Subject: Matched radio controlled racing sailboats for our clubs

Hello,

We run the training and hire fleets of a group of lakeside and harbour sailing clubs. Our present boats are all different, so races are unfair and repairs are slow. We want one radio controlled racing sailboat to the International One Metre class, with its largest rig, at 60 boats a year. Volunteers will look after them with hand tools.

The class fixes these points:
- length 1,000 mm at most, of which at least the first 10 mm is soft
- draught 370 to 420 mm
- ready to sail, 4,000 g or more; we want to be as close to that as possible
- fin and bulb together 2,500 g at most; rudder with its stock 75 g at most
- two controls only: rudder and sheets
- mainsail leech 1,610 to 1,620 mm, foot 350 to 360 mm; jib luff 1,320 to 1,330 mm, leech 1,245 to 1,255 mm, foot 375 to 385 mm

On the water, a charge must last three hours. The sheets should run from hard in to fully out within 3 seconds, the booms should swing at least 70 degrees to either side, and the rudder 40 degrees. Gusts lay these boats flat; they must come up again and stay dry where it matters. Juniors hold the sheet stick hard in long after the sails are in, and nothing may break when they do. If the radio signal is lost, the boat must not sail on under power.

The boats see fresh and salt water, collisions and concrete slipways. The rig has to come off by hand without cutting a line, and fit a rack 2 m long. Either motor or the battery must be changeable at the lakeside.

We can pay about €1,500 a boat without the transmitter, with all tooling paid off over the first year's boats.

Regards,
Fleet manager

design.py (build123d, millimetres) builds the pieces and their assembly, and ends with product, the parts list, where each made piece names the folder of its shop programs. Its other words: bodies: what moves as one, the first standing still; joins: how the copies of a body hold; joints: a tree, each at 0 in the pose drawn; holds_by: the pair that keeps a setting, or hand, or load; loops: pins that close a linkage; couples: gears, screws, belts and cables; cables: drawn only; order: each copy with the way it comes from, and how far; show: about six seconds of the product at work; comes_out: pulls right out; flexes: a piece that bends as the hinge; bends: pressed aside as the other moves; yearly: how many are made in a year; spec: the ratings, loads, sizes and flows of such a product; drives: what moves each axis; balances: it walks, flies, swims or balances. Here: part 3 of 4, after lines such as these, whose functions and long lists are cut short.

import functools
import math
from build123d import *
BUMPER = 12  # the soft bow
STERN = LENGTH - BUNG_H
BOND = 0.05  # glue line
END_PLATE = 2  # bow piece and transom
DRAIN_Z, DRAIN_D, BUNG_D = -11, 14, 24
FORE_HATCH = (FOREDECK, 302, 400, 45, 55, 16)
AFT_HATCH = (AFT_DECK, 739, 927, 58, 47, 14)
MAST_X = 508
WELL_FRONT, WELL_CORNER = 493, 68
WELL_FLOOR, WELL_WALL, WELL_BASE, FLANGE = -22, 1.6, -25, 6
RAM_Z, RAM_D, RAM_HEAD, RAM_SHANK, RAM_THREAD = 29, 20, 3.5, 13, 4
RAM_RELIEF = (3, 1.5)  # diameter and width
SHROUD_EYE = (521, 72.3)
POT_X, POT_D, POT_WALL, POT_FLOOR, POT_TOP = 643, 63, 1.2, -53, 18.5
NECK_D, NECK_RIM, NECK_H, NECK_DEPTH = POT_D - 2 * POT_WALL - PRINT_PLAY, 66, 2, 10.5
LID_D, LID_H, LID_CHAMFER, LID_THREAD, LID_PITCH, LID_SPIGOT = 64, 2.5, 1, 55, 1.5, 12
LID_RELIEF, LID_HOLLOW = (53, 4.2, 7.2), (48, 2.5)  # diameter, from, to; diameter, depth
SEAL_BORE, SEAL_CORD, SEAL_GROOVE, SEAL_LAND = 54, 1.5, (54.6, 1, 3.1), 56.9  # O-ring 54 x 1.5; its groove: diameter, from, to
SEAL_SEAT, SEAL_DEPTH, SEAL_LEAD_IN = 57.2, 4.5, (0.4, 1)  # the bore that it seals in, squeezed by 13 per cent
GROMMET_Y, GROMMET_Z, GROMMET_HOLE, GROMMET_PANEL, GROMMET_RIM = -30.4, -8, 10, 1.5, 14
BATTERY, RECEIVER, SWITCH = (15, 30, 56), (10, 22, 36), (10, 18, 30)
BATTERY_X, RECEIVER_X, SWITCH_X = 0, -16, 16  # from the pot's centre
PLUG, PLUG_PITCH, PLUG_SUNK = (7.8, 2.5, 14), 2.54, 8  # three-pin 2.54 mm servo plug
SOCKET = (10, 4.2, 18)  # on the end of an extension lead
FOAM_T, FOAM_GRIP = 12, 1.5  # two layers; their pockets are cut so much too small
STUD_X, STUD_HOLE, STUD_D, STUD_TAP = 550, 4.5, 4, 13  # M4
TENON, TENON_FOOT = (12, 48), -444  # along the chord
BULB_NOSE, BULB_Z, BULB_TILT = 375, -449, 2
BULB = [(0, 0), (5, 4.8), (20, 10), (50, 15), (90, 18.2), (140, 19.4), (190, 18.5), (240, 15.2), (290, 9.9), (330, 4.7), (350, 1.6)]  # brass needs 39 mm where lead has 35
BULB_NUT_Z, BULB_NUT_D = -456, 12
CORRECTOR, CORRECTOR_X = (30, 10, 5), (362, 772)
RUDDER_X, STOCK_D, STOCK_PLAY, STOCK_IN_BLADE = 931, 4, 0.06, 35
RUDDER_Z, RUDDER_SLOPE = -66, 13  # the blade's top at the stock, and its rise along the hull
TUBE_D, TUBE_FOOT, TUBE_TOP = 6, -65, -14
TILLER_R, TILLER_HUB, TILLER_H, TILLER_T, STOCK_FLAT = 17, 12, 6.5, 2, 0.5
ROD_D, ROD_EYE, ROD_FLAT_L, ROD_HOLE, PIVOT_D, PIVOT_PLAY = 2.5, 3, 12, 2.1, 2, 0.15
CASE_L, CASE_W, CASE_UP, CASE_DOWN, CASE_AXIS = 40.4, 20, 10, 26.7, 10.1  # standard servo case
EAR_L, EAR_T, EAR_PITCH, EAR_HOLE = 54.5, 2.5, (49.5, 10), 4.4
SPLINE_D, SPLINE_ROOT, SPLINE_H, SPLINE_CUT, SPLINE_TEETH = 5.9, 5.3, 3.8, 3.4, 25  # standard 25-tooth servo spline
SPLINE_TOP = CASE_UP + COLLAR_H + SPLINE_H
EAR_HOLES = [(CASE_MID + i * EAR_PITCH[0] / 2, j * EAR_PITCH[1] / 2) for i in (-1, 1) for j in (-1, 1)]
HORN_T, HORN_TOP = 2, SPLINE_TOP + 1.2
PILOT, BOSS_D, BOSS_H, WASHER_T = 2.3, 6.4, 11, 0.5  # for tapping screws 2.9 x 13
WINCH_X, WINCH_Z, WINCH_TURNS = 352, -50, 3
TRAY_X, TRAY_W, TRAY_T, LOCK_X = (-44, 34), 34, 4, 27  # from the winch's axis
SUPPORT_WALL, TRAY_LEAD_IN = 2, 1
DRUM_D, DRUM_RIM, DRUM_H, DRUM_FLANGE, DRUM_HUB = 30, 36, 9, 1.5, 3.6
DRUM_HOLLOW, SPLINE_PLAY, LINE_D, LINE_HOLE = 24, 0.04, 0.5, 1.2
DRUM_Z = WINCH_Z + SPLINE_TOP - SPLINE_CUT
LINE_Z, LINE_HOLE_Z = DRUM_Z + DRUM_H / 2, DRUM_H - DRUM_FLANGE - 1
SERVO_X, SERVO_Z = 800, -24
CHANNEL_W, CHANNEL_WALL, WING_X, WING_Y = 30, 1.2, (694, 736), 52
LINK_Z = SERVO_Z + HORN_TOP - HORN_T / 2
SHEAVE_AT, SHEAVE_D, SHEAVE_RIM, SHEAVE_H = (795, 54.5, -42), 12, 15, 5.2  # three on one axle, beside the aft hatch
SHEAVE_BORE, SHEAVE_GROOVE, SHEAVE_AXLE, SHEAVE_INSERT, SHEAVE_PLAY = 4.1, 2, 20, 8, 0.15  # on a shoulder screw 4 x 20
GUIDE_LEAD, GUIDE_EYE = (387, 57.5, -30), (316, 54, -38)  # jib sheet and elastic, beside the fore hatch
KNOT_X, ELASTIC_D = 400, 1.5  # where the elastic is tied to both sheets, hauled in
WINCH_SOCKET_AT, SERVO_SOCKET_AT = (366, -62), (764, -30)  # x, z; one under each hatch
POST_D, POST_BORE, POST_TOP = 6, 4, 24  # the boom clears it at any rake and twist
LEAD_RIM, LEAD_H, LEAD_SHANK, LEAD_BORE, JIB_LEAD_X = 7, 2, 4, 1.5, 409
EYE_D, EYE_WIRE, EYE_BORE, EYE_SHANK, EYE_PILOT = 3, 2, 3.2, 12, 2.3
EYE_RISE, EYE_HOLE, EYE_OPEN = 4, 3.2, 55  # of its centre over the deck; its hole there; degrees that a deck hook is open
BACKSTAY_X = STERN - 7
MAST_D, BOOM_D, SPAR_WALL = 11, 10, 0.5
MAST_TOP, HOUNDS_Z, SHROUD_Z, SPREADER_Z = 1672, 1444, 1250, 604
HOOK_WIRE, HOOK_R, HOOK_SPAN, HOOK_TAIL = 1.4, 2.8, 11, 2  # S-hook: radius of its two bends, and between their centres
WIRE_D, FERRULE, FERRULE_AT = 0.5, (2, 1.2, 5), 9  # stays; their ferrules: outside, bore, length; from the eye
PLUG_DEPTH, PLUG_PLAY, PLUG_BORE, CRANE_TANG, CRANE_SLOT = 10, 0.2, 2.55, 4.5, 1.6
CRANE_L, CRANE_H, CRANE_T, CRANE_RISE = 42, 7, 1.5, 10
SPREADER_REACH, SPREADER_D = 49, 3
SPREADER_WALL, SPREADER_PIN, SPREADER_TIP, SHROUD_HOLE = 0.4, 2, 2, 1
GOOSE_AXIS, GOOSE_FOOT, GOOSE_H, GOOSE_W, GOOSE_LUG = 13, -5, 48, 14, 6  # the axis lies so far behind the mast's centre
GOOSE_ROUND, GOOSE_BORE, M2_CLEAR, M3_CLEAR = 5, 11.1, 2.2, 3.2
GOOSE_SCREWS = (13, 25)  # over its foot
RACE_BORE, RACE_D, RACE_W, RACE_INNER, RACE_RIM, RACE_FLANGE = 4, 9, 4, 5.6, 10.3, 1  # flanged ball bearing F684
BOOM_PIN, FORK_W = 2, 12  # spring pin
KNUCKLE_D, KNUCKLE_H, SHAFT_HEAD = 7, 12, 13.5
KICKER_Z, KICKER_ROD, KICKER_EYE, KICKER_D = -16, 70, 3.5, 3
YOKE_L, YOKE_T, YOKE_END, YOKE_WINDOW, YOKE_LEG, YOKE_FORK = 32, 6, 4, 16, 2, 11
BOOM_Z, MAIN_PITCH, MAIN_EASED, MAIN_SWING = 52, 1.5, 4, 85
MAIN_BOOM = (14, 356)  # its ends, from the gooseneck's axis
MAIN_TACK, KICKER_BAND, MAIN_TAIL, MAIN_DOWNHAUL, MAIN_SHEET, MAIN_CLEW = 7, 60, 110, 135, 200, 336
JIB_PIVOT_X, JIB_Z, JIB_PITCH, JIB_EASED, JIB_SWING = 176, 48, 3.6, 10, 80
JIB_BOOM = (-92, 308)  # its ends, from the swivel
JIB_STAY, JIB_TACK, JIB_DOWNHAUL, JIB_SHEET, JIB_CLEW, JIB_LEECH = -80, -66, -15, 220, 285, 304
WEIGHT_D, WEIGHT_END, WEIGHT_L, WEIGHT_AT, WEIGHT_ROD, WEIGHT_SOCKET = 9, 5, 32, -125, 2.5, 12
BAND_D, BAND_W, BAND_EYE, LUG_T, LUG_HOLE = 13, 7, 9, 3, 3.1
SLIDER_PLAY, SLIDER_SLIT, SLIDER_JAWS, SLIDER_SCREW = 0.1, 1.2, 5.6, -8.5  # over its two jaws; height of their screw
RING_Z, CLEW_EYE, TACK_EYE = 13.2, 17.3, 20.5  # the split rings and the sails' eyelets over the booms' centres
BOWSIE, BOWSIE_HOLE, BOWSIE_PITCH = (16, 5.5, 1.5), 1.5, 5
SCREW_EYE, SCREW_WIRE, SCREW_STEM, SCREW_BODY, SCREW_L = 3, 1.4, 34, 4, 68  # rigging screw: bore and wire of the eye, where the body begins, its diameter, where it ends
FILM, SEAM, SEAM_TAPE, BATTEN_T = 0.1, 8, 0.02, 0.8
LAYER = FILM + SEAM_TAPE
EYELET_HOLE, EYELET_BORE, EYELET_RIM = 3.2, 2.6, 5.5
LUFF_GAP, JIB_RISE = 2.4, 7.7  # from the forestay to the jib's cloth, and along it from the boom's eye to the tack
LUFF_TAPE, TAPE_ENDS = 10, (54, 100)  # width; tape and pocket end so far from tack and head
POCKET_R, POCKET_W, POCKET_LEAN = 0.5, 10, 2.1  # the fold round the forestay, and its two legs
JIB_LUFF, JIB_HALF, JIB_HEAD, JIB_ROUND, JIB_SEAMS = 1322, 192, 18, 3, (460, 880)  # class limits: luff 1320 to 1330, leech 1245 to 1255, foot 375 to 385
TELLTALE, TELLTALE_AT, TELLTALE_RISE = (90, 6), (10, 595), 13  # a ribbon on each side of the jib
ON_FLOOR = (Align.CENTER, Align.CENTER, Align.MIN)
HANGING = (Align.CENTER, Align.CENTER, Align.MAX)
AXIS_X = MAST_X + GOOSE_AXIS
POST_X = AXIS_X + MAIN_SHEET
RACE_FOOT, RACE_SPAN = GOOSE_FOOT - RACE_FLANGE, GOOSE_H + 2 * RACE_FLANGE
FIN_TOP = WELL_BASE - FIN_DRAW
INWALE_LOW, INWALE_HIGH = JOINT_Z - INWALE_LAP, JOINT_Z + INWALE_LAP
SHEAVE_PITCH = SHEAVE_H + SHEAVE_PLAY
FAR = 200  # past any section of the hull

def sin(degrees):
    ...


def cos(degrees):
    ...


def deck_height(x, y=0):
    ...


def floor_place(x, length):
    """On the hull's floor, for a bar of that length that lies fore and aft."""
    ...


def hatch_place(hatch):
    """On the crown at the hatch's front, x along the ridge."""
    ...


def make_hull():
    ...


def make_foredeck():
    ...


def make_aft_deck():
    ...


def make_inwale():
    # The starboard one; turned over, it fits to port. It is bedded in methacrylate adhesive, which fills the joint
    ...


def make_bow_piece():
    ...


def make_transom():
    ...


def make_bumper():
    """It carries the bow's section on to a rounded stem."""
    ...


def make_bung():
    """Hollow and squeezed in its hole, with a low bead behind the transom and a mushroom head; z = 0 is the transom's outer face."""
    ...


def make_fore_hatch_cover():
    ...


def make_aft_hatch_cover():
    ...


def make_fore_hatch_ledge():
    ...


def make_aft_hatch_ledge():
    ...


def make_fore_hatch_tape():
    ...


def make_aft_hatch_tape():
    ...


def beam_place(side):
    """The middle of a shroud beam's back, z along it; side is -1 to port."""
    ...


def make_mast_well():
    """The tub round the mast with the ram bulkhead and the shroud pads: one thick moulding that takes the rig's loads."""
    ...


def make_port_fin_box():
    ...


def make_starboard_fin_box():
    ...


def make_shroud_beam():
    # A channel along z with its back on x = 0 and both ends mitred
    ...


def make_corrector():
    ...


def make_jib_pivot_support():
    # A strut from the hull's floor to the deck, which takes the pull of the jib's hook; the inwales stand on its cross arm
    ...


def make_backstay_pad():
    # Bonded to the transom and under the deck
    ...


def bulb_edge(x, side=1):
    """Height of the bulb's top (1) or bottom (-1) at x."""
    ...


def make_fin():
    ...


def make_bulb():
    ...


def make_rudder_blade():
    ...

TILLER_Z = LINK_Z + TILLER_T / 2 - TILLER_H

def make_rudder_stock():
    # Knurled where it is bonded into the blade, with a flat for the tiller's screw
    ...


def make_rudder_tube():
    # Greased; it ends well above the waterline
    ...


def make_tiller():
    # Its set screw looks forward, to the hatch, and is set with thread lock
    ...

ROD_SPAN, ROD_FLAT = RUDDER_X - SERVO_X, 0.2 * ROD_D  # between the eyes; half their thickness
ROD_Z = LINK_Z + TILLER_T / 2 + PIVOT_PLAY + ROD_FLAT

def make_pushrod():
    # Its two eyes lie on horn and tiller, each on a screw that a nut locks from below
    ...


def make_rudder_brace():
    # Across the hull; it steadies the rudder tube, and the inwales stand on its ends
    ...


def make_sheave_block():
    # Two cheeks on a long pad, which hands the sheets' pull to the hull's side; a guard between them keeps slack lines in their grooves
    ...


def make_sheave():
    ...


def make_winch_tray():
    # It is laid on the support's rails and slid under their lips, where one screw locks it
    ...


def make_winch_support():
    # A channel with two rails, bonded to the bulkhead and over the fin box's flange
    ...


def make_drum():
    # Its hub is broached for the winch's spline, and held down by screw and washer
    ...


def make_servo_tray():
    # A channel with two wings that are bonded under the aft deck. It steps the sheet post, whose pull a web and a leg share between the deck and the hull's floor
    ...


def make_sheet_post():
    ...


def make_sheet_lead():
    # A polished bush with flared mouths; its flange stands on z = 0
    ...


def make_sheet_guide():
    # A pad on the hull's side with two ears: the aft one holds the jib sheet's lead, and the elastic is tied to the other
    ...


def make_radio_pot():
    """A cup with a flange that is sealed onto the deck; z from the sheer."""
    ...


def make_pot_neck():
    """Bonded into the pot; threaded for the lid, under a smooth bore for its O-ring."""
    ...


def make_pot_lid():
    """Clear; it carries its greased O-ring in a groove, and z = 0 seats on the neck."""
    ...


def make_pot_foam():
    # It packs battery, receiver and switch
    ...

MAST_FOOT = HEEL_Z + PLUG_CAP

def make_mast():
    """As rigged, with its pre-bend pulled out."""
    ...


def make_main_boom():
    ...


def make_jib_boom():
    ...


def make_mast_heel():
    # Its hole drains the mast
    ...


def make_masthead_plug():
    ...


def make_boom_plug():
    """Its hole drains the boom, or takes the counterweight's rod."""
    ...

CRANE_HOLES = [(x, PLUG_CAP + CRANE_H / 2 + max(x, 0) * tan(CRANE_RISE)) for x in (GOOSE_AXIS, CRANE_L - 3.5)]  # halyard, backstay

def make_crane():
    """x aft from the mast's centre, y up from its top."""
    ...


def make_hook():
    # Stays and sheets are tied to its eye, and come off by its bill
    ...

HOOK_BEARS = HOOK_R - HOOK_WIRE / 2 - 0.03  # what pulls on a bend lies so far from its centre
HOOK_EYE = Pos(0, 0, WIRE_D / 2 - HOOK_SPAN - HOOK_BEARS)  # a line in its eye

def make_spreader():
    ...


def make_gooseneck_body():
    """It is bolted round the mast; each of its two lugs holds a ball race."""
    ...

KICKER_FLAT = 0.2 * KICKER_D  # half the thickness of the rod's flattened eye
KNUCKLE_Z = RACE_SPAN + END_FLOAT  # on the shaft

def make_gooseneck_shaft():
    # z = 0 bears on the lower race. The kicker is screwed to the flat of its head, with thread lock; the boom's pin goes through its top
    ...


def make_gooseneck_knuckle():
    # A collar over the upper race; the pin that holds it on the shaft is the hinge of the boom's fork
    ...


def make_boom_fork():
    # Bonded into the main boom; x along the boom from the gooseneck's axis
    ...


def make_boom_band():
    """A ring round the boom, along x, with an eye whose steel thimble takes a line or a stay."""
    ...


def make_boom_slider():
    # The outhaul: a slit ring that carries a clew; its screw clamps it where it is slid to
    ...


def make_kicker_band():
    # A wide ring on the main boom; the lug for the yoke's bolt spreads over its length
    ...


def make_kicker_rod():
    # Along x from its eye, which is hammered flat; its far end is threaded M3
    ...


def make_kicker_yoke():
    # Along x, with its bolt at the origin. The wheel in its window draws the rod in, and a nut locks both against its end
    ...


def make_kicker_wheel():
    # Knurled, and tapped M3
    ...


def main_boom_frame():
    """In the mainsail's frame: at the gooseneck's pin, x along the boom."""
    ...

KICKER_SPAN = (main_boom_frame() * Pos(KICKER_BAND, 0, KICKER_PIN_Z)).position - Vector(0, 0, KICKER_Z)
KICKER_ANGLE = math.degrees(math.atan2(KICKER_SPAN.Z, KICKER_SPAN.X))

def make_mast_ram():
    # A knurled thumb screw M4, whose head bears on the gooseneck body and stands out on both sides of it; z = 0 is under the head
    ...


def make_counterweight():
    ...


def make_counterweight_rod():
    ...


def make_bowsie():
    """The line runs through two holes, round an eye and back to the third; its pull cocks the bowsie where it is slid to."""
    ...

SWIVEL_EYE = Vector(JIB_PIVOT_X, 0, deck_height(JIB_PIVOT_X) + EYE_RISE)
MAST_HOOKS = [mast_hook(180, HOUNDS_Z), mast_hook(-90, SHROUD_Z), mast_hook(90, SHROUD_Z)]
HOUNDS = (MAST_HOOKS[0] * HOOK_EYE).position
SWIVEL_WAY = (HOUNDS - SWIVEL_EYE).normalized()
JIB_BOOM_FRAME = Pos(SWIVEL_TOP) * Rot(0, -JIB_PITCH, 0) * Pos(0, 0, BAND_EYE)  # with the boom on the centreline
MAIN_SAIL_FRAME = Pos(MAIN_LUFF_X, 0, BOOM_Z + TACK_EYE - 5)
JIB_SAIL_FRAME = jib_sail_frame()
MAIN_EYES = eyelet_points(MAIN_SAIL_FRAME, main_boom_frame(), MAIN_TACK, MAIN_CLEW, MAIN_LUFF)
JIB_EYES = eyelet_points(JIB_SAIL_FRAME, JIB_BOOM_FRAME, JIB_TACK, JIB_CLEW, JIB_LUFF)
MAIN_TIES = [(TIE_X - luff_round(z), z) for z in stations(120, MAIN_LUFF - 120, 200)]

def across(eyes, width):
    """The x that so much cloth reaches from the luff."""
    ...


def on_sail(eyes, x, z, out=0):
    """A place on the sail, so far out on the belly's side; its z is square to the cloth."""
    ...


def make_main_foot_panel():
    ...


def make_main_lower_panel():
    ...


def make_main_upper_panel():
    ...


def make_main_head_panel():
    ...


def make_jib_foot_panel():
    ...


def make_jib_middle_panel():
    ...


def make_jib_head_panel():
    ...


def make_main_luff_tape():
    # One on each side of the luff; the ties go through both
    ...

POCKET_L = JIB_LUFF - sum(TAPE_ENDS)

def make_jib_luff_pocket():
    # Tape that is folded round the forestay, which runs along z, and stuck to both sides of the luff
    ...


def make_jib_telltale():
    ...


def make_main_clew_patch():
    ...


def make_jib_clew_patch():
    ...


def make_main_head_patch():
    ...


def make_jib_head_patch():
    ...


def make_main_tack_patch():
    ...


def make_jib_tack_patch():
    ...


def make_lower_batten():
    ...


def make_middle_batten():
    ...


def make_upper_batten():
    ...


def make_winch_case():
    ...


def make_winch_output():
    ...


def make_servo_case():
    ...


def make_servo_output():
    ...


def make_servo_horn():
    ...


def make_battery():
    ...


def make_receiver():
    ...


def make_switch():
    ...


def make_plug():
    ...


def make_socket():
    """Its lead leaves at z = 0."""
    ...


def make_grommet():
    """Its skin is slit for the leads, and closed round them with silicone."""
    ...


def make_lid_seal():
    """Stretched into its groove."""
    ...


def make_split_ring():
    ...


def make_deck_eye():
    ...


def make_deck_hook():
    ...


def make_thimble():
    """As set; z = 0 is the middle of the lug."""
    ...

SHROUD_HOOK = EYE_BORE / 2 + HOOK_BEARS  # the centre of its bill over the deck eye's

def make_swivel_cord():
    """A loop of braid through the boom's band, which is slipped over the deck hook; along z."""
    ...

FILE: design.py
def make_rigging_screw():
    """Along z from the deck eye's centre: an eye for the hook, its stem, the body and the terminal for the shroud."""
    eye, r = SHROUD_HOOK + HOOK_SPAN + HOOK_BEARS + SCREW_EYE / 2, (SCREW_EYE + SCREW_WIRE) / 2
    with BuildPart() as screw:
        with Locations((0, 0, eye)):
            Torus(r, SCREW_WIRE / 2, rotation=(90, 0, 0))
        with Locations((0, 0, eye + r)):
            Cylinder(SCREW_WIRE / 2 - 0.05, SCREW_STEM - eye, align=ON_FLOOR)
        with Locations((0, 0, SCREW_STEM)):
            Cylinder(SCREW_BODY / 2, SCREW_L - SCREW_STEM - 8, align=ON_FLOOR)
            Cylinder(1, SCREW_L - SCREW_STEM, align=ON_FLOOR)
    return screw.part


def make_eyelet():
    """As set; z = 0 is the middle of the cloth."""
    grip = FILM / 2 + LAYER + 0.03
    with BuildPart() as eyelet:
        Cylinder(EYELET_RIM / 2, 2 * grip + 0.6)
        fillet(eyelet.edges().filter_by(GeomType.CIRCLE), 0.2)
        Cylinder(EYELET_RIM, 2 * grip, mode=Mode.SUBTRACT)
        Cylinder(EYELET_HOLE / 2 - 0.02, 2 * grip)
        Hole(EYELET_BORE / 2, 2)
    return eyelet.part


def pan_screw(d, length, head, high, point=0):
    """z = 0 is under the head."""
    with BuildPart() as screw:
        Cylinder(head / 2, high, align=ON_FLOOR)
        fillet(screw.edges().sort_by(Axis.Z)[-1], high / 2)
        Cylinder(d / 2, length - point, align=HANGING)
        if point:
            with Locations((0, 0, point - length)):
                Cone(0.3, d / 2, point, align=HANGING)
        with Locations((0, 0, high)):
            for turn in (0, 90):
                Box(0.55 * head, 0.13 * head, 0.5 * high, rotation=(0, 0, turn), align=HANGING, mode=Mode.SUBTRACT)
    return screw.part


def nut(d, flats, high):
    with BuildPart() as part:
        with BuildSketch():
            RegularPolygon(flats / 2, 6, major_radius=False)
            Circle(d / 2, mode=Mode.SUBTRACT)
        extrude(amount=high)
    return part.part


def lock_nut(d, flats, high, collar):
    """With a nylon ring in its collar."""
    with BuildPart() as part:
        add(nut(d, flats, high))
        Cylinder(0.45 * flats, high + collar, align=ON_FLOOR)
        Hole(d / 2, FAR)
    return part.part


def sleeve(outside, bore, high):
    with BuildPart() as part:
        Cylinder(outside / 2, abs(high), align=ON_FLOOR if high > 0 else HANGING)
        if bore:
            Hole(bore / 2, FAR)
    return part.part


def make_outer_race():
    with BuildPart() as race:
        Cylinder(RACE_D / 2, RACE_W, align=ON_FLOOR)
        Cylinder(RACE_RIM / 2, RACE_FLANGE, align=ON_FLOOR)
        Hole(RACE_INNER / 2 + 0.05, FAR)
    return race.part


def make_set_screw():
    with BuildPart() as screw:
        Cylinder(1.5, 4, align=HANGING)
        chamfer(screw.edges().sort_by(Axis.Z)[0], 0.35)
        with BuildSketch():
            RegularPolygon(0.75, 6, major_radius=False)
        extrude(amount=-1.5, mode=Mode.SUBTRACT)
    return screw.part


def make_sheave_screw():
    """The shoulder stands on z = 0, with neck and thread below it."""
    with BuildPart() as screw:
        Cylinder(1.99, SHEAVE_AXLE, align=ON_FLOOR)
        Cylinder(1.1, 1.5, align=HANGING)
        with Locations((0, 0, -1.5)):
            Cylinder(1.5, 5.5, align=HANGING)
        with Locations((0, 0, SHEAVE_AXLE)):
            Cylinder(3.5, 3, align=ON_FLOOR)
        with BuildSketch(Plane.XY.offset(SHEAVE_AXLE + 3)):
            RegularPolygon(1, 6, major_radius=False)
        extrude(amount=-1.5, mode=Mode.SUBTRACT)
    return screw.part


def make_boom_pin():
    with BuildPart() as pin:
        Cylinder(BOOM_PIN / 2, FORK_W)
        chamfer(pin.edges().filter_by(GeomType.CIRCLE), 0.2)
        Hole(BOOM_PIN / 2 - 0.4, FORK_W)
        Box(BOOM_PIN, 0.24, FORK_W, align=(Align.MAX, Align.CENTER, Align.CENTER), mode=Mode.SUBTRACT)  # its slot looks forward, away from the boom's thrust
    return pin.part


# ================================================================ places
LIFT = -min(bulb_edge(x, -1) for x in range(BULB_NOSE, BULB_NOSE + BULB[-1][0], 5))
BOAT = Pos(0, 0, LIFT)
ALONG_X, TO_BOW, TO_PORT = Rot(0, 90, 0), Rot(0, -90, 0), Rot(90, 0, 0)  # each lays a piece's z that way
OVER = Rot(180, 0, 0)
MAST = BOAT * Pos(MAST_X, 0, 0)
GOOSE = MAST * Pos(GOOSE_AXIS, 0, RACE_FOOT)
RACES = [GOOSE, GOOSE * Pos(0, 0, RACE_SPAN) * OVER]
MAIN = BOAT * Pos(AXIS_X, 0, 0) * Rot(0, 0, -MAIN_EASED)
MAIN_SPAR, MAINSAIL = MAIN * main_boom_frame(), MAIN * MAIN_SAIL_FRAME
KICKER = MAIN * Pos(0, 0, KICKER_Z) * Rot(0, -KICKER_ANGLE, 0)
YOKE = KICKER * Pos(KICKER_SPAN.length, 0, 0)
SWIVEL = Pos(SWIVEL_EYE) * Rot(0, math.degrees(math.atan2(SWIVEL_WAY.X, SWIVEL_WAY.Z)), 0)
JIB = BOAT * SWIVEL * Rot(0, 0, -JIB_EASED) * SWIVEL.inverse()
JIB_SPAR, JIBSAIL = JIB * JIB_BOOM_FRAME, JIB * JIB_SAIL_FRAME
WINCH, SERVO = BOAT * Pos(WINCH_X, 0, WINCH_Z), BOAT * Pos(SERVO_X, 0, SERVO_Z)
RUDDER, POT = BOAT * Pos(RUDDER_X, 0, 0), BOAT * Pos(POT_X, 0, 0)
SHEAVE = BOAT * Pos(*SHEAVE_AT)
SHEAVES = [SHEAVE * Pos(0, 0, SHEAVE_PLAY + k * SHEAVE_PITCH) for k in (2, 1, 0)]  # mainsheet, jib sheet, elastic
PIVOTS = [BOAT * Pos(x, -TILLER_R, 0) for x in (SERVO_X, RUDDER_X)]
EARS = [case * Pos(x, y, EAR_T) for case in (WINCH, SERVO) for x, y in EAR_HOLES]
DRUM_SEAT = BOAT * Pos(WINCH_X, 0, DRUM_Z + DRUM_HUB)
SHROUD_EYES = [BOAT * Pos(SHROUD_EYE[0], side * SHROUD_EYE[1], deck_height(*SHROUD_EYE)) for side in (-1, 1)]
BACKSTAY_HOOK = BOAT * Pos(BACKSTAY_X, 0, deck_height(BACKSTAY_X)) * Rot(0, 0, 180)
JIB_LEAD = BOAT * Pos(JIB_LEAD_X, 0, deck_height(JIB_LEAD_X) + 0.1)
GUIDE = BOAT * Pos(*GUIDE_LEAD)
SOCKETS = [BOAT * Pos(x, -side - BOND - SOCKET[1] / 2, z) for (x, z), side in ((WINCH_SOCKET_AT, TRAY_W / 2 + 0.3 + SUPPORT_WALL), (SERVO_SOCKET_AT, CHANNEL_W / 2 + CHANNEL_WALL))]
PLUGS = [*[POT * Pos(RECEIVER_X, 2 * k * PLUG_PITCH, POT_FLOOR + RECEIVER[2] - PLUG_SUNK) for k in (1, -1, 0)], POT * Pos(SWITCH_X, -4, POT_FLOOR + SWITCH[2] - PLUG_SUNK),
         *[socket * Pos(0, 0, SOCKET[2] - PLUG_SUNK) for socket in SOCKETS]]
BANDS = [*[MAIN_SPAR * Pos(x, 0, 0) * Rot(turn, 0, 0) for x, turn in ((MAIN_TAIL, 180), (MAIN_SHEET, 180), (MAIN_DOWNHAUL, 0))],
         *[JIB_SPAR * Pos(x, 0, 0) * Rot(turn, 0, 0) for x, turn in ((JIB_STAY, 0), (JIB_TACK, 0), (0, 180), (JIB_SHEET, 180), (JIB_DOWNHAUL, 0), (JIB_LEECH, 0))]]
THIMBLES = [place * Pos(0, 0, BAND_EYE) * TO_PORT for place in (*BANDS, MAIN_SPAR * Pos(MAIN_TACK, 0, 0))]
SLIDERS = [MAIN_SPAR * Pos(MAIN_CLEW, 0, 0), JIB_SPAR * Pos(JIB_CLEW, 0, 0)]


def spot(frame, x=0, y=0, z=0):
    return (frame * Pos(x, y, z)).position


def aimed(start, toward, along=0):
    """A place so far from start on the way to a point, with its z that way and its y across the boat."""
    way = (toward - start).normalized()
    return Plane(start + way * along, x_dir=Vector(0, 1, 0).cross(way), z_dir=way).location


SPREADER_TIPS = [spot(MAST, 0, side * SPREADER_REACH, SPREADER_Z) for side in (-1, 1)]
RIGGING_SCREWS = [aimed(spot(eye, z=EYE_RISE), tip) for eye, tip in zip(SHROUD_EYES, SPREADER_TIPS)]
HALYARD_HOLE, BACKSTAY_HOLE = (spot(MAST, x, 0, MAST_TOP + z) for x, z in CRANE_HOLES)
JIB_HEAD_EYE = (JIBSAIL * on_sail(JIB_EYES, *JIB_EYES[2])).position
STAY_FOOT, STAY_TOP = spot(JIB_SPAR, JIB_STAY, 0, BAND_EYE), spot(JIBSAIL, -LUFF_GAP, 0, JIB_LUFF + 20)  # the eyes of the forestay's wire
WIRE_ENDS = [aimed(STAY_FOOT, STAY_TOP), aimed(STAY_TOP, STAY_FOOT),
             *[aimed(spot(BOAT * hook * HOOK_EYE), tip) * Rot(0, 0, 90) for hook, tip in zip(MAST_HOOKS[1:], SPREADER_TIPS)]]
SHEET_LEADS = [spot(BOAT, POST_X, 0, POST_TOP + LEAD_H + 1), spot(JIB_LEAD, z=LEAD_H + 1)]
SHEET_HOOKS = [aimed(spot(boom, x, LUG_T, -BAND_EYE), lead, along) * OVER
               for boom, x, lead, along in zip((MAIN_SPAR, JIB_SPAR), (MAIN_SHEET, JIB_SHEET), SHEET_LEADS, (5.5, 14))]
HOOKS = [*[BOAT * hook for hook in MAST_HOOKS], *[screw * Pos(0, 0, SHROUD_HOOK) * Rot(0, 0, 90 * side) * OVER for screw, side in zip(RIGGING_SCREWS, (1, -1))], *SHEET_HOOKS]
ADJUSTERS = [  # the eye that a line turns in, where it comes from, and how far from the eye its bowsie sits
    (spot(BACKSTAY_HOOK, z=EYE_RISE), BACKSTAY_HOLE, 138),  # backstay
    (spot(JIB_SPAR, JIB_LEECH, 0, BAND_EYE), spot(BOAT, *HOUNDS), 205),  # leech line
    (spot(BOAT, *HOUNDS), STAY_TOP, 25),  # forestay, which sets the mast's rake
    (spot(MAIN_SPAR, MAIN_TAIL, 0, -BAND_EYE), spot(MAIN_SPAR, MAIN_SHEET, 0, -BAND_EYE), 45),  # mainsheet's pendant
    (spot(JIB_SPAR, 0, 0, -BAND_EYE), spot(JIB_SPAR, JIB_SHEET, 0, -BAND_EYE), 130),  # jib sheet's pendant
    (spot(MAIN_SPAR, MAIN_DOWNHAUL, 0, BAND_EYE), spot(MAIN_SPAR, MAIN_TACK, 0, BAND_EYE), 45),  # main's downhaul
    (spot(JIB_SPAR, JIB_DOWNHAUL, 0, BAND_EYE), spot(JIB_SPAR, JIB_TACK, 0, BAND_EYE), 25)]  # jib's downhaul
BOWSIES = [aimed(*adjuster) for adjuster in ADJUSTERS]


def patch_places(sail, eyes, corner, layers=2):
    """One patch on each side of the cloth."""
    inward = on_sail(eyes, *corner).z_axis.direction * (-layers * LAYER)
    return [sail, sail * Pos(inward)]


def pocket_place():
    """On the forestay, with its legs along the cloth."""
    fold, legs = (on_sail(JIB_EYES, x, TAPE_ENDS[0], (FILM + LAYER) / 2).position for x in (-LUFF_GAP, across(JIB_EYES, POCKET_W - LUFF_GAP)))
    return JIBSAIL * Plane(fold, x_dir=legs - fold, z_dir=(0, 0, 1)).location


def eyelet_places(sail, eyes, head_layer):
    return [sail * on_sail(eyes, *eye, FILM / 2 + layer * LAYER) for eye, layer in zip(eyes, (0, 0, head_layer))]


if __name__ == "__main__":
    inwale, beam, corrector, band, lead = make_inwale(), make_shroud_beam(), make_corrector(), make_boom_band(), make_sheet_lead()
    boom_plug, spreader, bowsie, eyelet, split_ring = make_boom_plug(), make_spreader(), make_bowsie(), make_eyelet(), make_split_ring()
    deck_eye, deck_hook, rigging_screw, plug, socket, foam = make_deck_eye(), make_deck_hook(), make_rigging_screw(), make_plug(), make_socket(), make_pot_foam()
    hook, thimble, slider, sheave, ferrule = make_hook(), make_thimble(), make_boom_slider(), make_sheave(), sleeve(*FERRULE)
    tapping_screw, output_screw, mast_screw = pan_screw(2.9, 13, 5.5, 2.4, 2.3), pan_screw(3, 5, 5.6, 2.4), pan_screw(2, 18, 4, 1.6)
    keel_nut, keel_washer, slider_screw = lock_nut(4, 7, 3.2, 1.8), sleeve(9, 4.3, 0.8), pan_screw(2, 8, 4, 1.6)
    small_nut, pivot_screw, washer = lock_nut(2, 4, 1.6, 0.6), pan_screw(PIVOT_D, 6, 4, 1.6), sleeve(7, M3_CLEAR, WASHER_T)
    inner_race, outer_race = sleeve(RACE_INNER, RACE_BORE, RACE_W), make_outer_race()
    main_clew, main_head, main_tack = make_main_clew_patch(), make_main_head_patch(), make_main_tack_patch()
    jib_clew, jib_head, jib_tack = make_jib_clew_patch(), make_jib_head_patch(), make_jib_tack_patch()
    luff_tape, telltale = make_main_luff_tape(), make_jib_telltale()
    stud_top, stud_foot = BOAT * Pos(STUD_X, 0, WELL_FLOOR), BOAT * Pos(STUD_X, 0, BULB_NUT_Z) * OVER
    assembly = Compound(children=[
        BOAT * make_hull(),  # Hull-1
        BOAT * make_foredeck(),  # Foredeck-1
        BOAT * make_aft_deck(),  # Aft deck-1
        BOAT * Pos(0, 0, INWALE_HIGH) * OVER * inwale,  # Inwale-1
        BOAT * Pos(0, 0, INWALE_LOW) * inwale,  # Inwale-2
        BOAT * Plane.YZ.offset(BUMPER).location * make_bow_piece(),  # Bow piece-1
        BOAT * Plane.YZ.offset(STERN - END_PLATE).location * make_transom(),  # Transom-1
        BOAT * make_bumper(),  # Bumper-1
        BOAT * Pos(STERN, 0, DRAIN_Z) * ALONG_X * make_bung(),  # Bung-1

        BOAT * hatch_place(FORE_HATCH) * make_fore_hatch_ledge(),  # Fore hatch ledge-1
        BOAT * hatch_place(FORE_HATCH) * make_fore_hatch_cover(),  # Fore hatch cover-1
        BOAT * hatch_place(FORE_HATCH) * make_fore_hatch_tape(),  # Fore hatch tape-1
        BOAT * hatch_place(AFT_HATCH) * make_aft_hatch_ledge(),  # Aft hatch ledge-1
        BOAT * hatch_place(AFT_HATCH) * make_aft_hatch_cover(),  # Aft hatch cover-1
        BOAT * hatch_place(AFT_HATCH) * make_aft_hatch_tape(),  # Aft hatch tape-1
        BOAT * make_mast_well(),  # Mast well-1
        BOAT * make_port_fin_box(),  # Port fin box-1
        BOAT * make_starboard_fin_box(),  # Starboard fin box-1
        *[BOAT * beam_place(side) * beam for side in (-1, 1)],  # Shroud beam
        *[BOAT * floor_place(x, CORRECTOR[0]) * corrector for x in CORRECTOR_X],  # Corrector
        BOAT * make_jib_pivot_support(),  # Jib pivot support-1
        BOAT * make_backstay_pad(),  # Backstay pad-1
        *[place * deck_eye for place in SHROUD_EYES],  # Deck eye
        *[place * deck_hook for place in (BACKSTAY_HOOK, BOAT * Pos(SWIVEL_EYE) * Pos(0, 0, -EYE_RISE))],  # Deck hook

        BOAT * make_fin(),  # Fin-1
        BOAT * make_bulb(),  # Bulb-1
        stud_top * Pos(0, 0, 7) * sleeve(STUD_D, 0, -20),  # Fin stud-1
        stud_foot * Pos(0, 0, 7) * sleeve(STUD_D, 0, -30),  # Bulb stud-1
        *[place * keel_washer for place in (stud_top, stud_foot)],  # Keel washer
        *[place * Pos(0, 0, 0.8) * keel_nut for place in (stud_top, stud_foot)],  # Keel nut

        RUDDER * Pos(0, 0, TUBE_FOOT) * make_rudder_tube(),  # Rudder tube-1
        BOAT * make_rudder_brace(),  # Rudder brace-1
        RUDDER * Pos(0, 0, RUDDER_Z) * make_rudder_blade(),  # Rudder blade-1
        RUDDER * Pos(0, 0, RUDDER_Z) * make_rudder_stock(),  # Rudder stock-1
        RUDDER * Pos(0, 0, RUDDER_Z + 0.1) * sleeve(TUBE_D + 1, STOCK_D + 0.1, 0.8),  # Rudder washer-1
        RUDDER * Pos(0, 0, TILLER_Z) * make_tiller(),  # Tiller-1
        RUDDER * Pos(STOCK_FLAT - STOCK_D / 2 - 4, 0, TILLER_Z + TILLER_H / 2) * TO_BOW * make_set_screw(),  # Tiller screw-1
        PIVOTS[0] * Pos(0, 0, ROD_Z) * make_pushrod(),  # Pushrod-1
        *[place * Pos(0, 0, ROD_Z + ROD_FLAT + PIVOT_PLAY) * pivot_screw for place in PIVOTS],  # Pivot screw
        *[place * Pos(0, 0, LINK_Z - TILLER_T / 2) * OVER * small_nut for place in PIVOTS],  # Pivot nut
        BOAT * make_servo_tray(),  # Servo tray-1
        SERVO * make_servo_case(),  # Servo case-1
        SERVO * make_servo_output(),  # Servo output-1
        SERVO * make_servo_horn(),  # Servo horn-1

        BOAT * make_winch_support(),  # Winch support-1
        WINCH * make_winch_tray(),  # Winch tray-1
        WINCH * make_winch_case(),  # Winch case-1
        WINCH * make_winch_output(),  # Winch output-1
        BOAT * Pos(WINCH_X, 0, DRUM_Z) * make_drum(),  # Drum-1
        *[place * output_screw for place in (DRUM_SEAT * Pos(0, 0, WASHER_T), SERVO * Pos(0, 0, HORN_TOP))],  # Output screw
        *[place * washer for place in (*EARS, DRUM_SEAT)],  # Washer
        *[place * Pos(0, 0, WASHER_T) * tapping_screw for place in EARS],  # Tapping screw
        WINCH * Pos(LOCK_X, 0, 0) * tapping_screw,  # Tapping screw-9
        BOAT * make_sheave_block(),  # Sheave block-1
        SHEAVE * sleeve(4, 3, -SHEAVE_INSERT),  # Sheave insert-1
        *[place * sheave for place in SHEAVES],  # Sheave
        SHEAVE * make_sheave_screw(),  # Sheave screw-1
        BOAT * Pos(POST_X, 0, SERVO_Z - 1.6) * make_sheet_post(),  # Sheet post-1
        *[place * lead for place in (BOAT * Pos(POST_X, 0, POST_TOP), BOAT * Pos(POST_X, 0, SERVO_Z - 1.6) * OVER, JIB_LEAD, GUIDE * TO_BOW)],  # Sheet lead
        BOAT * make_sheet_guide(),  # Sheet guide-1

        POT * make_radio_pot(),  # Radio pot-1
        POT * Pos(0, 0, POT_TOP) * make_pot_neck(),  # Pot neck-1
        POT * Pos(0, 0, POT_TOP + NECK_H - sum(SEAL_GROOVE[1:]) / 2) * make_lid_seal(),  # Lid seal-1
        POT * Pos(0, 0, POT_TOP + NECK_H) * make_pot_lid(),  # Pot lid-1
        *[POT * Pos(0, 0, POT_FLOOR + k * FOAM_T) * foam for k in (0, 1)],  # Pot foam
        POT * Pos(BATTERY_X, 0, POT_FLOOR) * make_battery(),  # Battery-1
        POT * Pos(RECEIVER_X, 0, POT_FLOOR) * make_receiver(),  # Receiver-1
        POT * Pos(SWITCH_X, 0, POT_FLOOR) * make_switch(),  # Switch-1
        *[place * plug for place in PLUGS],  # Plug
        *[place * socket for place in SOCKETS],  # Socket
        POT * Pos(0, GROMMET_Y, GROMMET_Z) * TO_PORT * make_grommet(),  # Grommet-1

        MAST * Pos(0, 0, MAST_FOOT) * make_mast(),  # Mast-1
        MAST * Pos(0, 0, MAST_FOOT) * OVER * make_mast_heel(),  # Mast heel-1
        MAST * Pos(0, 0, MAST_TOP) * make_masthead_plug(),  # Masthead plug-1
        MAST * Pos(0, CRANE_T / 2, MAST_TOP) * TO_PORT * make_crane(),  # Crane-1
        MAST * Pos(0, 20, SPREADER_Z) * TO_PORT * sleeve(SPREADER_PIN, 0, 40),  # Spreader pin-1
        *[MAST * Pos(0, 0, SPREADER_Z) * Rot(-90 * side, 0, 0) * Pos(0, 0, MAST_D / 2) * spreader for side in (-1, 1)],  # Spreader
        *[place * rigging_screw for place in RIGGING_SCREWS],  # Rigging screw
        *[place * hook for place in HOOKS],  # Hook
        *[place * Pos(0, 0, FERRULE_AT) * ferrule for place in WIRE_ENDS],  # Ferrule
        *[place * Rot(0, 90, 0) * Rot(90, 0, 0) * Pos(0, 0, -BOWSIE[2] / 2) * bowsie for place in BOWSIES],  # Bowsie
        BOAT * Pos(WELL_FRONT, 0, RAM_Z) * ALONG_X * sleeve(5, 4, -8),  # Ram insert-1
        MAST * Pos(-GOOSE_W / 2 - RAM_HEAD, 0, RAM_Z) * ALONG_X * make_mast_ram(),  # Mast ram-1
        MAST * Pos(0, 0, GOOSE_FOOT) * make_gooseneck_body(),  # Gooseneck body-1
        *[MAST * Pos(0, -GOOSE_W / 2, GOOSE_FOOT + z) * TO_PORT * mast_screw for z in GOOSE_SCREWS],  # Gooseneck screw
        *[MAST * Pos(0, GOOSE_W / 2, GOOSE_FOOT + z) * TO_PORT * OVER * small_nut for z in GOOSE_SCREWS],  # Gooseneck nut
        *[place * outer_race for place in RACES],  # Outer race
        *[place * inner_race for place in RACES],  # Inner race

        MAIN * Pos(0, 0, RACE_FOOT) * make_gooseneck_shaft(),  # Gooseneck shaft-1
        MAIN * Pos(0, 0, RACE_FOOT + KNUCKLE_Z) * make_gooseneck_knuckle(),  # Gooseneck knuckle-1
        MAIN_SPAR * TO_PORT * make_boom_pin(),  # Boom pin-1
        MAIN_SPAR * make_boom_fork(),  # Boom fork-1
        MAIN_SPAR * Pos(MAIN_BOOM[0], 0, 0) * ALONG_X * make_main_boom(),  # Main boom-1
        KICKER * make_kicker_rod(),  # Kicker rod-1
        KICKER * Pos(0, -KICKER_FLAT, 0) * TO_PORT * pan_screw(2, 4, 4, 1.6),  # Kicker screw-1
        YOKE * make_kicker_yoke(),  # Kicker yoke-1
        YOKE * Pos(-YOKE_L, 0, 0) * TO_BOW * nut(3, 5.5, 1.5),  # Kicker lock nut-1
        YOKE * Pos(YOKE_END - YOKE_L, 0, 0) * ALONG_X * make_kicker_wheel(),  # Kicker wheel-1
        YOKE * Pos(0, -YOKE_FORK / 2, 0) * TO_PORT * pan_screw(3, 16, 5.6, 2.4),  # Yoke bolt-1
        YOKE * Pos(0, YOKE_FORK / 2, 0) * TO_PORT * OVER * lock_nut(3, 5.5, 2.4, 1.6),  # Yoke nut-1
        MAIN_SPAR * Pos(KICKER_BAND, 0, 0) * make_kicker_band(),  # Kicker band-1
        JIB_SPAR * Pos(JIB_BOOM[0], 0, 0) * ALONG_X * make_jib_boom(),  # Jib boom-1
        JIB_SPAR * Pos(JIB_BOOM[0] + PLUG_DEPTH, 0, 0) * TO_BOW * make_counterweight_rod(),  # Counterweight rod-1
        JIB_SPAR * Pos(WEIGHT_AT, 0, 0) * TO_BOW * make_counterweight(),  # Counterweight-1
        BOAT * SWIVEL * make_swivel_cord(),  # Swivel cord-1
        *[place * boom_plug for place in (MAIN_SPAR * Pos(MAIN_BOOM[1], 0, 0) * ALONG_X, JIB_SPAR * Pos(JIB_BOOM[0], 0, 0) * TO_BOW, JIB_SPAR * Pos(JIB_BOOM[1], 0, 0) * ALONG_X)],  # Boom plug
        *[place * band for place in BANDS],  # Boom band
        *[place * thimble for place in THIMBLES],  # Thimble
        *[place * slider for place in SLIDERS],  # Boom slider
        *[place * Pos(0, -SLIDER_JAWS / 2, SLIDER_SCREW) * TO_PORT * slider_screw for place in SLIDERS],  # Slider screw
        *[place * Pos(0, SLIDER_JAWS / 2, SLIDER_SCREW) * TO_PORT * OVER * small_nut for place in SLIDERS],  # Slider nut
        *[place * Pos(0, 0, RING_Z) * ALONG_X * split_ring for place in SLIDERS],  # Split ring

        MAINSAIL * make_main_foot_panel(),  # Main foot panel-1
        MAINSAIL * make_main_lower_panel(),  # Main lower panel-1
        MAINSAIL * make_main_upper_panel(),  # Main upper panel-1
        MAINSAIL * make_main_head_panel(),  # Main head panel-1
        MAINSAIL * make_lower_batten(),  # Lower batten-1
        MAINSAIL * make_middle_batten(),  # Middle batten-1
        MAINSAIL * make_upper_batten(),  # Upper batten-1
        *[place * main_tack for place in patch_places(MAINSAIL, MAIN_EYES, MAIN_EYES[0])],  # Main tack patch
        *[place * main_clew for place in patch_places(MAINSAIL, MAIN_EYES, MAIN_EYES[1])],  # Main clew patch
        *[place * main_head for place in patch_places(MAINSAIL, MAIN_EYES, MAIN_EYES[2])],  # Main head patch
        *[place * luff_tape for place in patch_places(MAINSAIL, MAIN_EYES, MAIN_TIES[1], 3)],  # Main luff tape
        JIBSAIL * make_jib_foot_panel(),  # Jib foot panel-1
        JIBSAIL * make_jib_middle_panel(),  # Jib middle panel-1
        JIBSAIL * make_jib_head_panel(),  # Jib head panel-1
        *[place * jib_tack for place in patch_places(JIBSAIL, JIB_EYES, JIB_EYES[0])],  # Jib tack patch
        *[place * jib_clew for place in patch_places(JIBSAIL, JIB_EYES, JIB_EYES[1])],  # Jib clew patch
        *[place * jib_head for place in patch_places(JIBSAIL, JIB_EYES, JIB_EYES[2])],  # Jib head patch
        pocket_place() * make_jib_luff_pocket(),  # Jib luff pocket-1
        *[place * telltale for place in patch_places(JIBSAIL, JIB_EYES, (TELLTALE_AT[0] + TELLTALE[0] / 2, 0))],  # Jib telltale
        *[place * eyelet for place in eyelet_places(MAINSAIL, MAIN_EYES, 1) + eyelet_places(JIBSAIL, JIB_EYES, 0)],  # Eyelet
    ])


# ================================================================ the product
def made(name, material, finish, **more):
    return {name: {"folder": name.lower().replace(" ", "_"), "material": material, "finish": finish, **more}}


def bought(name, what, material, finish, grams, **more):
    return {name: {"bought": what, "material": material, "finish": finish, "grams": grams, **more}}


def thread(male, d, pitch, start, end):
    return {"threads": [{"male": male, "d": d, "pitch": pitch, "from": start, "to": end}]}


def copies(name, *numbers):
    return [f"{name}-{k}" for k in numbers]


def joined(how, first, *others):
    return [[first, other, how] for other in others]


def put(names, way=None, travel=None, **more):
    return {"put": [names] if isinstance(names, str) else names, **({"from": tuple(way), "travel": travel} if way else {}), **more}


def way(frame, x=0, y=0, z=0):
    return spot(frame, x, y, z) - frame.position


def taut(d, finish, *points, turn=2):
    """A line that runs straight from each (body, point) to the next, and turns sharply at its leads."""
    through = []
    for k, ((body, a), (next_body, b)) in enumerate(zip(points, points[1:])):
        run = (b - a).normalized()
        short = min(turn, (b - a).length / 3)
        through += [[body, a + run * short * (k > 0), run], [next_body, b - run * short * (k < len(points) - 2), run]]
    return {"d": d, "finish": finish, "through": through}


def laid(d, finish, *points):
    """A lead in the hull, through (point in the boat's frame, direction)."""
    return {"d": d, "finish": finish, "through": [["hull", spot(BOAT, *point), direction] for point, direction in points]}


def servo_lead(*points):
    """Minus, plus and pulse side by side: in line with a plug's pins where they run upright, else one above the other."""
    return [laid(1, colour, *[(Vector(point) + Vector(AFT if direction in (UP, DOWN) else UP) * (k * CORE_PITCH), direction) for point, direction in points])
            for k, colour in ((-1, "brown plastic"), (0, "red plastic"), (1, "orange plastic"))]


def aboard(x, y, z):
    return "hull", spot(BOAT, x, y, z)


def luff_tie(x, z):
    """A loop from the mainsail's luff round the mast."""
    hole, r = MAINSAIL * on_sail(MAIN_EYES, x, z), MAST_D / 2 + 0.6
    level = hole.position.Z - LIFT
    round_mast = [["hull", spot(MAST, r * cos(a), r * sin(a), level), (sin(a), -cos(a), 0)] for a in (-80, -130, 180, 130, 80)]
    through_hole = ["main", hole.position, way(hole, z=1)]
    return {"d": 0.5, "finish": "white plastic", "through": [through_hole, *round_mast, through_hole]}


def wire_eye(body, end):
    """From a wire's tail through its ferrule, round what it holds, and back through the ferrule."""
    run, side, near, far = way(end, z=1), way(end, y=1), FERRULE_AT, FERRULE_AT + FERRULE[2]
    points = [(-WIRE_D / 2, far + 1, -run), (-WIRE_D / 2, near, -run), (-LOOP, 2, -run), (0, 0, side), (LOOP, 2, run), (WIRE_D / 2, near, run), (WIRE_D / 2, far, run)]
    return [[body, spot(end, 0, y, z), direction] for y, z, direction in points]


def forestay():
    """From the jib boom through the luff pocket to the eye under its adjuster."""
    up, pocket = way(JIBSAIL, z=1), pocket_place()
    back = [[body, point, -direction] for body, point, direction in wire_eye("jib", WIRE_ENDS[1])[::-1]]
    return {"d": WIRE_D, "finish": STAINLESS, "through": [*wire_eye("jib", WIRE_ENDS[0]), *[["jib", spot(pocket, z=z), up] for z in (0, POCKET_L)], *back]}


def shroud(end, tip, screw):
    """From its hook in the mast over the spreader to the rigging screw."""
    eye = wire_eye("hull", end)
    wire = taut(WIRE_D, STAINLESS, eye[-1][:2], ("hull", tip), ("hull", spot(screw, z=SCREW_L)))
    return {**wire, "through": eye[:-1] + wire["through"]}


def over_bowsie(k, finish, body, far_body, *first):
    """A line that comes through two holes of its bowsie, turns in an eye, and is knotted in the third hole; it may begin before its far eye."""
    (eye, far, _), bowsie = ADJUSTERS[k], BOWSIES[k]
    run, side, end = way(bowsie, z=1), way(bowsie, y=1), BOWSIE[0] / 2 + 1
    through = [(spot(bowsie, 0, -1.5, end), -run), (spot(bowsie, z=BOWSIE_PITCH), side), (spot(bowsie), -side), (spot(bowsie, 0, -1.5, -end), -run),
               (eye + run * 2 - side * LOOP, -run), (eye, side), (eye + run * 2 + side * LOOP, run), (spot(bowsie, 0, 1.5, -end), run), (spot(bowsie, z=-BOWSIE_PITCH), -side)]
    return {"d": LINE_D, "finish": finish, "through": [*first, [far_body, far, -side], [far_body, far - run * 2 - side * LOOP, -run], *[[body, *point] for point in through]]}


def downhaul(k, body, sail, eyes):
    """From a sail's tack down through the boom's eye, and along the boom to its bowsie."""
    tack = sail * on_sail(eyes, *eyes[0])
    return over_bowsie(k, "white plastic", body, body, [body, tack.position, way(tack, z=-1)], [body, ADJUSTERS[k][1] + Vector(0, LOOP, BAND_W / 2), DOWN])


def on_hook(body, place):
    """A line's loop round the wire of a hook, which lies just under the place."""
    return [[body, spot(place, 0, y, z), direction] for y, z, direction in ((-1.2, -1.5, way(place, z=1)), (0, 0, way(place, y=1)), (1.2, -1.5, way(place, z=-1)))]


def pendant(k, body):
    """The tail on a boom that its sheet hooks to."""
    return over_bowsie(3 + k, "white plastic", body, body, *on_hook(body, SHEET_HOOKS[k] * Pos(0, 0, HOOK_BEARS - LINE_D / 2) * OVER))


def sheet(k, body, *points):
    """From the drum aft to the knot, through the points and its lead on deck, to its hook."""
    loop = on_hook(body, SHEET_HOOKS[k] * HOOK_EYE)
    drum = "winch drum", spot(BOAT, WINCH_X - 1.2, (DRUM_D + LINE_D) / 2, LINE_Z + 0.3 - 0.6 * k)
    line = taut(LINE_D, "white plastic", drum, KNOT, *points, ("hull", SHEET_LEADS[k]), loop[0][:2])
    return {**line, "through": line["through"] + loop[1:]}


def round_sheave(k, d, *angles):
    """Points of a line of that diameter in a sheave's groove."""
    r = (SHEAVE_D + d) / 2 + 0.5
    return [("hull", spot(SHEAVES[k], r * cos(angle), r * sin(angle), SHEAVE_H / 2)) for angle in angles]


YELLOW, BLACK, CLOTH, SAILCLOTH = "#e6bf1e paint", "black plastic", "#26272b plastic", "#d9dbe0 plastic"
ANODISED, STAINLESS, RAW = "black anodised", "stainless steel", "#e4e2d8 plastic"
WINCH_UNIT = "sail winch servo, waterproof, 1 to 7 turns, coreless motor, metal gears, 5 to 8.4 V, 3 A, 2.2 N m, 68 g"
SERVO_UNIT = "hobby servo standard, waterproof, metal gears, 4.8 to 7.4 V, 1 N m, 60 g"
RACE_UNIT = "flanged ball bearing SF684ZZ, 4 x 9 x 4, stainless, shielded"
MAIN_PANELS = ["Main foot panel", "Main lower panel", "Main upper panel", "Main head panel"]
JIB_PANELS = ["Jib foot panel", "Jib middle panel", "Jib head panel"]
BATTEN_NAMES = ["Lower batten", "Middle batten", "Upper batten"]
CORNERS = ("tack", "clew", "head")
UP, DOWN, AFT, FORE, PORT, STARBOARD = (0, 0, 1), (0, 0, -1), (1, 0, 0), (-1, 0, 0), (0, -1, 0), (0, 1, 0)
WINCH_TRAVEL = 360 * WINCH_TURNS
SPLINE_THREAD = thread(False, 3, 0.5, (0, 0, SPLINE_TOP), (0, 0, SPLINE_TOP - SPLINE_H - 1))
EYE_THREAD = thread(True, EYE_D, -1.2, (0, 0, -EYE_SHANK), (0, 0, 0))
KNOT = aboard(KNOT_X, DRUM_D / 2 + 4, LINE_Z)  # eased, it lies 287 mm further aft; it can overrun by 30 mm forward and 95 aft
LOOP = 2.6  # half the width of a line's loop round a thimble
PLUG_TOP = POT_FLOOR + RECEIVER[2] - PLUG_SUNK + PLUG[2]
LEAD_EXIT, CORE_PITCH = 4 - CASE_DOWN, 1.1  # under the ears
SUPPLY_CORES = [("red plastic", 0), (BLACK, -PLUG_PITCH)]  # each with its pin, from the middle of the plug
SOCKET_FEET = [spot(BOAT.inverse() * socket) for socket in SOCKETS]
PLUG_HEADS = [spot(BOAT.inverse() * plug, z=PLUG[2]) for plug in PLUGS[4:]]


def sail_steps(sail, frame, eyes, panels, first_eyelet):
    """Panels are lapped from the foot up; patches go on from both sides, then the eyelets are set."""
    belly = way(frame, y=-1)
    steps = [put(f"{panels[0]}-1")] + [put(f"{name}-1", belly * (1 if k % 2 == 0 else -1), 40) for k, name in enumerate(panels[1:])]
    for side, k in ((1, 1), (-1, 2)):
        steps.append(put([f"{sail} {corner} patch-{k}" for corner in CORNERS], belly * side, 40))
    return steps + [put(f"Eyelet-{first_eyelet + k}", way(frame * on_sail(eyes, *eye), z=1), 10) for k, eye in enumerate(eyes)]


def sail_joins(sail, panels, first_eyelet):
    seams = [[f"{a}-1", f"{b}-1", "glue"] for a, b in zip(panels, panels[1:])]
    at_corner = list(zip(CORNERS, (panels[0], panels[0], panels[-1])))
    patches = [[f"{panel}-1", f"{sail} {corner} patch-{k}", "glue"] for corner, panel in at_corner for k in (1, 2)]
    return seams + patches + [[f"{panel}-1", f"Eyelet-{first_eyelet + k}", "crimp"] for k, (_, panel) in enumerate(at_corner)]


def sail_copies(sail, panels):
    return [f"{name}-1" for name in panels] + [f"{sail} {corner} patch-{k}" for corner in CORNERS for k in (1, 2)]


product = {
    "name": "Radio racing yacht",
    "yearly": 60,
    "balances": True,  # it floats with a draught of 415 mm, and its keel rights it from any heel; ashore it needs a cradle
    "pieces": {
        **made("Hull", "ASA", YELLOW), **made("Foredeck", "ASA", YELLOW), **made("Aft deck", "ASA", YELLOW),
        **made("Inwale", "ASA", RAW), **made("Bow piece", "ASA", RAW), **made("Transom", "ASA", YELLOW),
        **made("Bumper", "silicone", "#d4ac22 rubber"), **made("Bung", "rubber EPDM", "#d3241c rubber"),
        **{k: v for end in ("Fore", "Aft") for k, v in {
            **made(f"{end} hatch ledge", "ASA", RAW), **made(f"{end} hatch cover", "ASA", YELLOW), **made(f"{end} hatch tape", "PET", CLOTH, flexible=True)}.items()},
        **made("Mast well", "PA12", "#2a2f38 paint"),
        **made("Port fin box", "PA12", "light grey paint"), **made("Starboard fin box", "PA12", "light grey paint"),
        **{k: v for name in ("Jib pivot support", "Backstay pad", "Rudder brace", "Servo tray", "Winch support", "Winch tray", "Sheave block", "Sheet guide")
           for k, v in made(name, "PA12", RAW).items()},
        **made("Shroud beam", "ABS", RAW), **made("Corrector", "brass C360", "brass"),
        **bought("Deck eye", "screw eye 3 x 12, forged closed eye 3.2, stainless A4", "stainless steel", STAINLESS, 1.1, **EYE_THREAD),
        **bought("Deck hook", "screw hook 3 x 12, hook 3.2, hard-drawn stainless A4", "stainless steel", STAINLESS, 1, **EYE_THREAD),

        **made("Fin", "aluminium 6061-T6", ANODISED, threads=[
            *thread(False, STUD_D, 0.7, (STUD_X, 0, FIN_TOP), (STUD_X, 0, FIN_TOP - STUD_TAP))["threads"],
            *thread(False, STUD_D, 0.7, (STUD_X, 0, TENON_FOOT), (STUD_X, 0, TENON_FOOT + STUD_TAP))["threads"]]),
        **made("Bulb", "brass CC754S", "dark grey paint"),
        "Fin stud": {"bought": "ROD M4x20", "finish": STAINLESS}, "Bulb stud": {"bought": "ROD M4x30", "finish": STAINLESS},
        "Keel washer": {"bought": "ISO7089 M4", "finish": STAINLESS}, "Keel nut": {"bought": "ISO10511 M4", "finish": STAINLESS},

        **made("Rudder tube", "brass C360", "brass"), **made("Rudder blade", "phenolic laminate", "black paint"),
        **made("Rudder stock", "stainless steel 316", STAINLESS), **made("Pushrod", "stainless steel 304", STAINLESS),
        **made("Tiller", "aluminium 6061-T6", "aluminium", threads=[
            *thread(False, 3, 0.5, (-TILLER_HUB / 2, 0, TILLER_H / 2), (-STOCK_D / 2, 0, TILLER_H / 2))["threads"],
            *thread(False, PIVOT_D, 0.4, (0, -TILLER_R, TILLER_H), (0, -TILLER_R, TILLER_H - TILLER_T))["threads"]]),
        "Pivot screw": {"bought": "ISO7045 M2x6", "finish": STAINLESS}, "Pivot nut": {"bought": "ISO10511 M2", "finish": STAINLESS},
        **bought("Rudder washer", "PTFE washer 4.1 x 7 x 0.8", "PTFE", "white plastic", 0.05),
        "Tiller screw": {"bought": "ISO4026 M3x4", "finish": STAINLESS},
        **bought("Servo case", SERVO_UNIT, "pa6, glass-filled", BLACK, 58.8), **bought("Servo output", SERVO_UNIT, "brass", "brass", 1.2, **SPLINE_THREAD),
        **bought("Servo horn", "servo arm, single, 25 teeth, holes M2 to 17 mm", "aluminium", "aluminium", 1.2,
                 **thread(False, PIVOT_D, 0.4, (0, -TILLER_R, HORN_TOP), (0, -TILLER_R, HORN_TOP - HORN_T))),

        **made("Drum", "acetal (POM)", "white plastic"), **made("Sheave", "acetal (POM)", "white plastic"),
        **bought("Winch case", WINCH_UNIT, "pa6, glass-filled", BLACK, 67.1), **bought("Winch output", WINCH_UNIT, "steel", "steel", 0.9, **SPLINE_THREAD),
        "Output screw": {"bought": "ISO7045 M3x5", "finish": STAINLESS}, "Tapping screw": {"bought": "TAPPING 2.9x13", "finish": STAINLESS},
        "Washer": {"bought": "ISO7089 M3", "finish": STAINLESS}, "Sheave insert": {"bought": "INSERT M3x8"},
        **bought("Sheave screw", "shoulder screw 4 x 20, M3, stainless A2", "stainless steel", STAINLESS, 3.1, **thread(True, 3, 0.5, (0, 0, -1.5), (0, 0, -7))),
        **made("Sheet post", "aluminium 6061-T6", ANODISED), **made("Sheet lead", "stainless steel 303", STAINLESS),

        **made("Radio pot", "PA12", "#a4a8b0 paint"), **made("Pot foam", "foam", "dark grey foam"),
        **made("Pot neck", "PVC", "#6f6a6c plastic", **thread(False, LID_THREAD, LID_PITCH, (0, 0, NECK_H - SEAL_DEPTH), (0, 0, -NECK_DEPTH))),
        **made("Pot lid", "PC", "clear", **thread(True, LID_THREAD, LID_PITCH, (0, 0, -LID_RELIEF[2]), (0, 0, -LID_SPIGOT))),
        "Lid seal": {"bought": f"ORING {SEAL_BORE}x{SEAL_CORD}"},
        **bought("Battery", "LiFePO4 battery, 2 cells, 6.6 V, 1000 mAh, with protection board (8 A cut-out) and thermistor", "lithium cells in shrink sleeve", "#b8352f plastic", 56),
        **bought("Receiver", "2.4 GHz radio receiver with failsafe, two servo channels, 4 to 8.4 V, 0.3 W", "ABS", BLACK, 9),
        **bought("Switch", "radio control switch harness with slide switch, 12 V 6 A", "ABS", BLACK, 7),
        **bought("Plug", "keyed three-pin servo plug, 2.54 mm, 5 A", "PA6", BLACK, 0.4),
        **bought("Socket", "socket of a three-core servo extension lead, keyed, 2.54 mm, 5 A", "PA6", BLACK, 0.7),
        **bought("Grommet", "rubber grommet, blind, for a 10 mm hole, 10 x 7, 1.5 mm panel", "rubber", "black rubber", 0.72, flexible=True),

        **{k: v for name in ("Mast", "Main boom", "Jib boom") for k, v in made(name, "aluminium 7075-T6", ANODISED).items()},
        **{k: v for name in ("Mast heel", "Masthead plug", "Boom plug", "Gooseneck body") for k, v in made(name, "aluminium 6061-T6", ANODISED).items()},
        **made("Crane", "stainless steel 316", "black paint"), **made("Spreader", "stainless steel 316", STAINLESS),
        "Spreader pin": {"bought": "ISO2338 2x40", "finish": STAINLESS},
        **bought("Rigging screw", "model yacht rigging screw M2 with eye and lock nut, 60 mm, 400 N", "stainless steel", "blackened steel", 2.5),
        **made("Bowsie", "acetal (POM)", BLACK), **made("Hook", "stainless spring steel 301", STAINLESS),
        **bought("Ferrule", "crimp ferrule for 0.5 mm wire, 2 x 5, nickel-plated copper", "copper", "nickel", 0.09),
        "Ram insert": {"bought": "INSERT M4x8"},
        **made("Mast ram", "brass C360", "brass", **thread(True, RAM_THREAD, 0.7, (0, 0, -RAM_RELIEF[1]), (0, 0, -RAM_SHANK))),
        "Gooseneck screw": {"bought": "ISO7045 M2x18", "finish": STAINLESS}, "Gooseneck nut": {"bought": "ISO10511 M2", "finish": STAINLESS},
        **bought("Outer race", RACE_UNIT, "stainless steel", STAINLESS, 0.8), **bought("Inner race", RACE_UNIT, "stainless steel", STAINLESS, 0.3),
        **made("Gooseneck shaft", "stainless steel 303", STAINLESS, **thread(False, 2, 0.4, (0, KICKER_FLAT, KICKER_Z - RACE_FOOT), (0, KNUCKLE_D / 2, KICKER_Z - RACE_FOOT))),
        **made("Gooseneck knuckle", "brass C360", "brass"),
        **bought("Boom pin", "slotted spring pin ISO 8752 2 x 12, stainless A2", "stainless steel", STAINLESS, 0.18),
        **{k: v for name in ("Boom fork", "Boom band", "Boom slider", "Kicker band", "Kicker yoke") for k, v in made(name, "PA12", BLACK).items()},
        **bought("Thimble", "tubular rivet 3 x 0.5 x 5, DIN 7340, stainless A2", "stainless steel", STAINLESS, 0.2),
        "Slider screw": {"bought": "ISO7045 M2x8", "finish": STAINLESS}, "Slider nut": {"bought": "ISO10511 M2", "finish": STAINLESS},
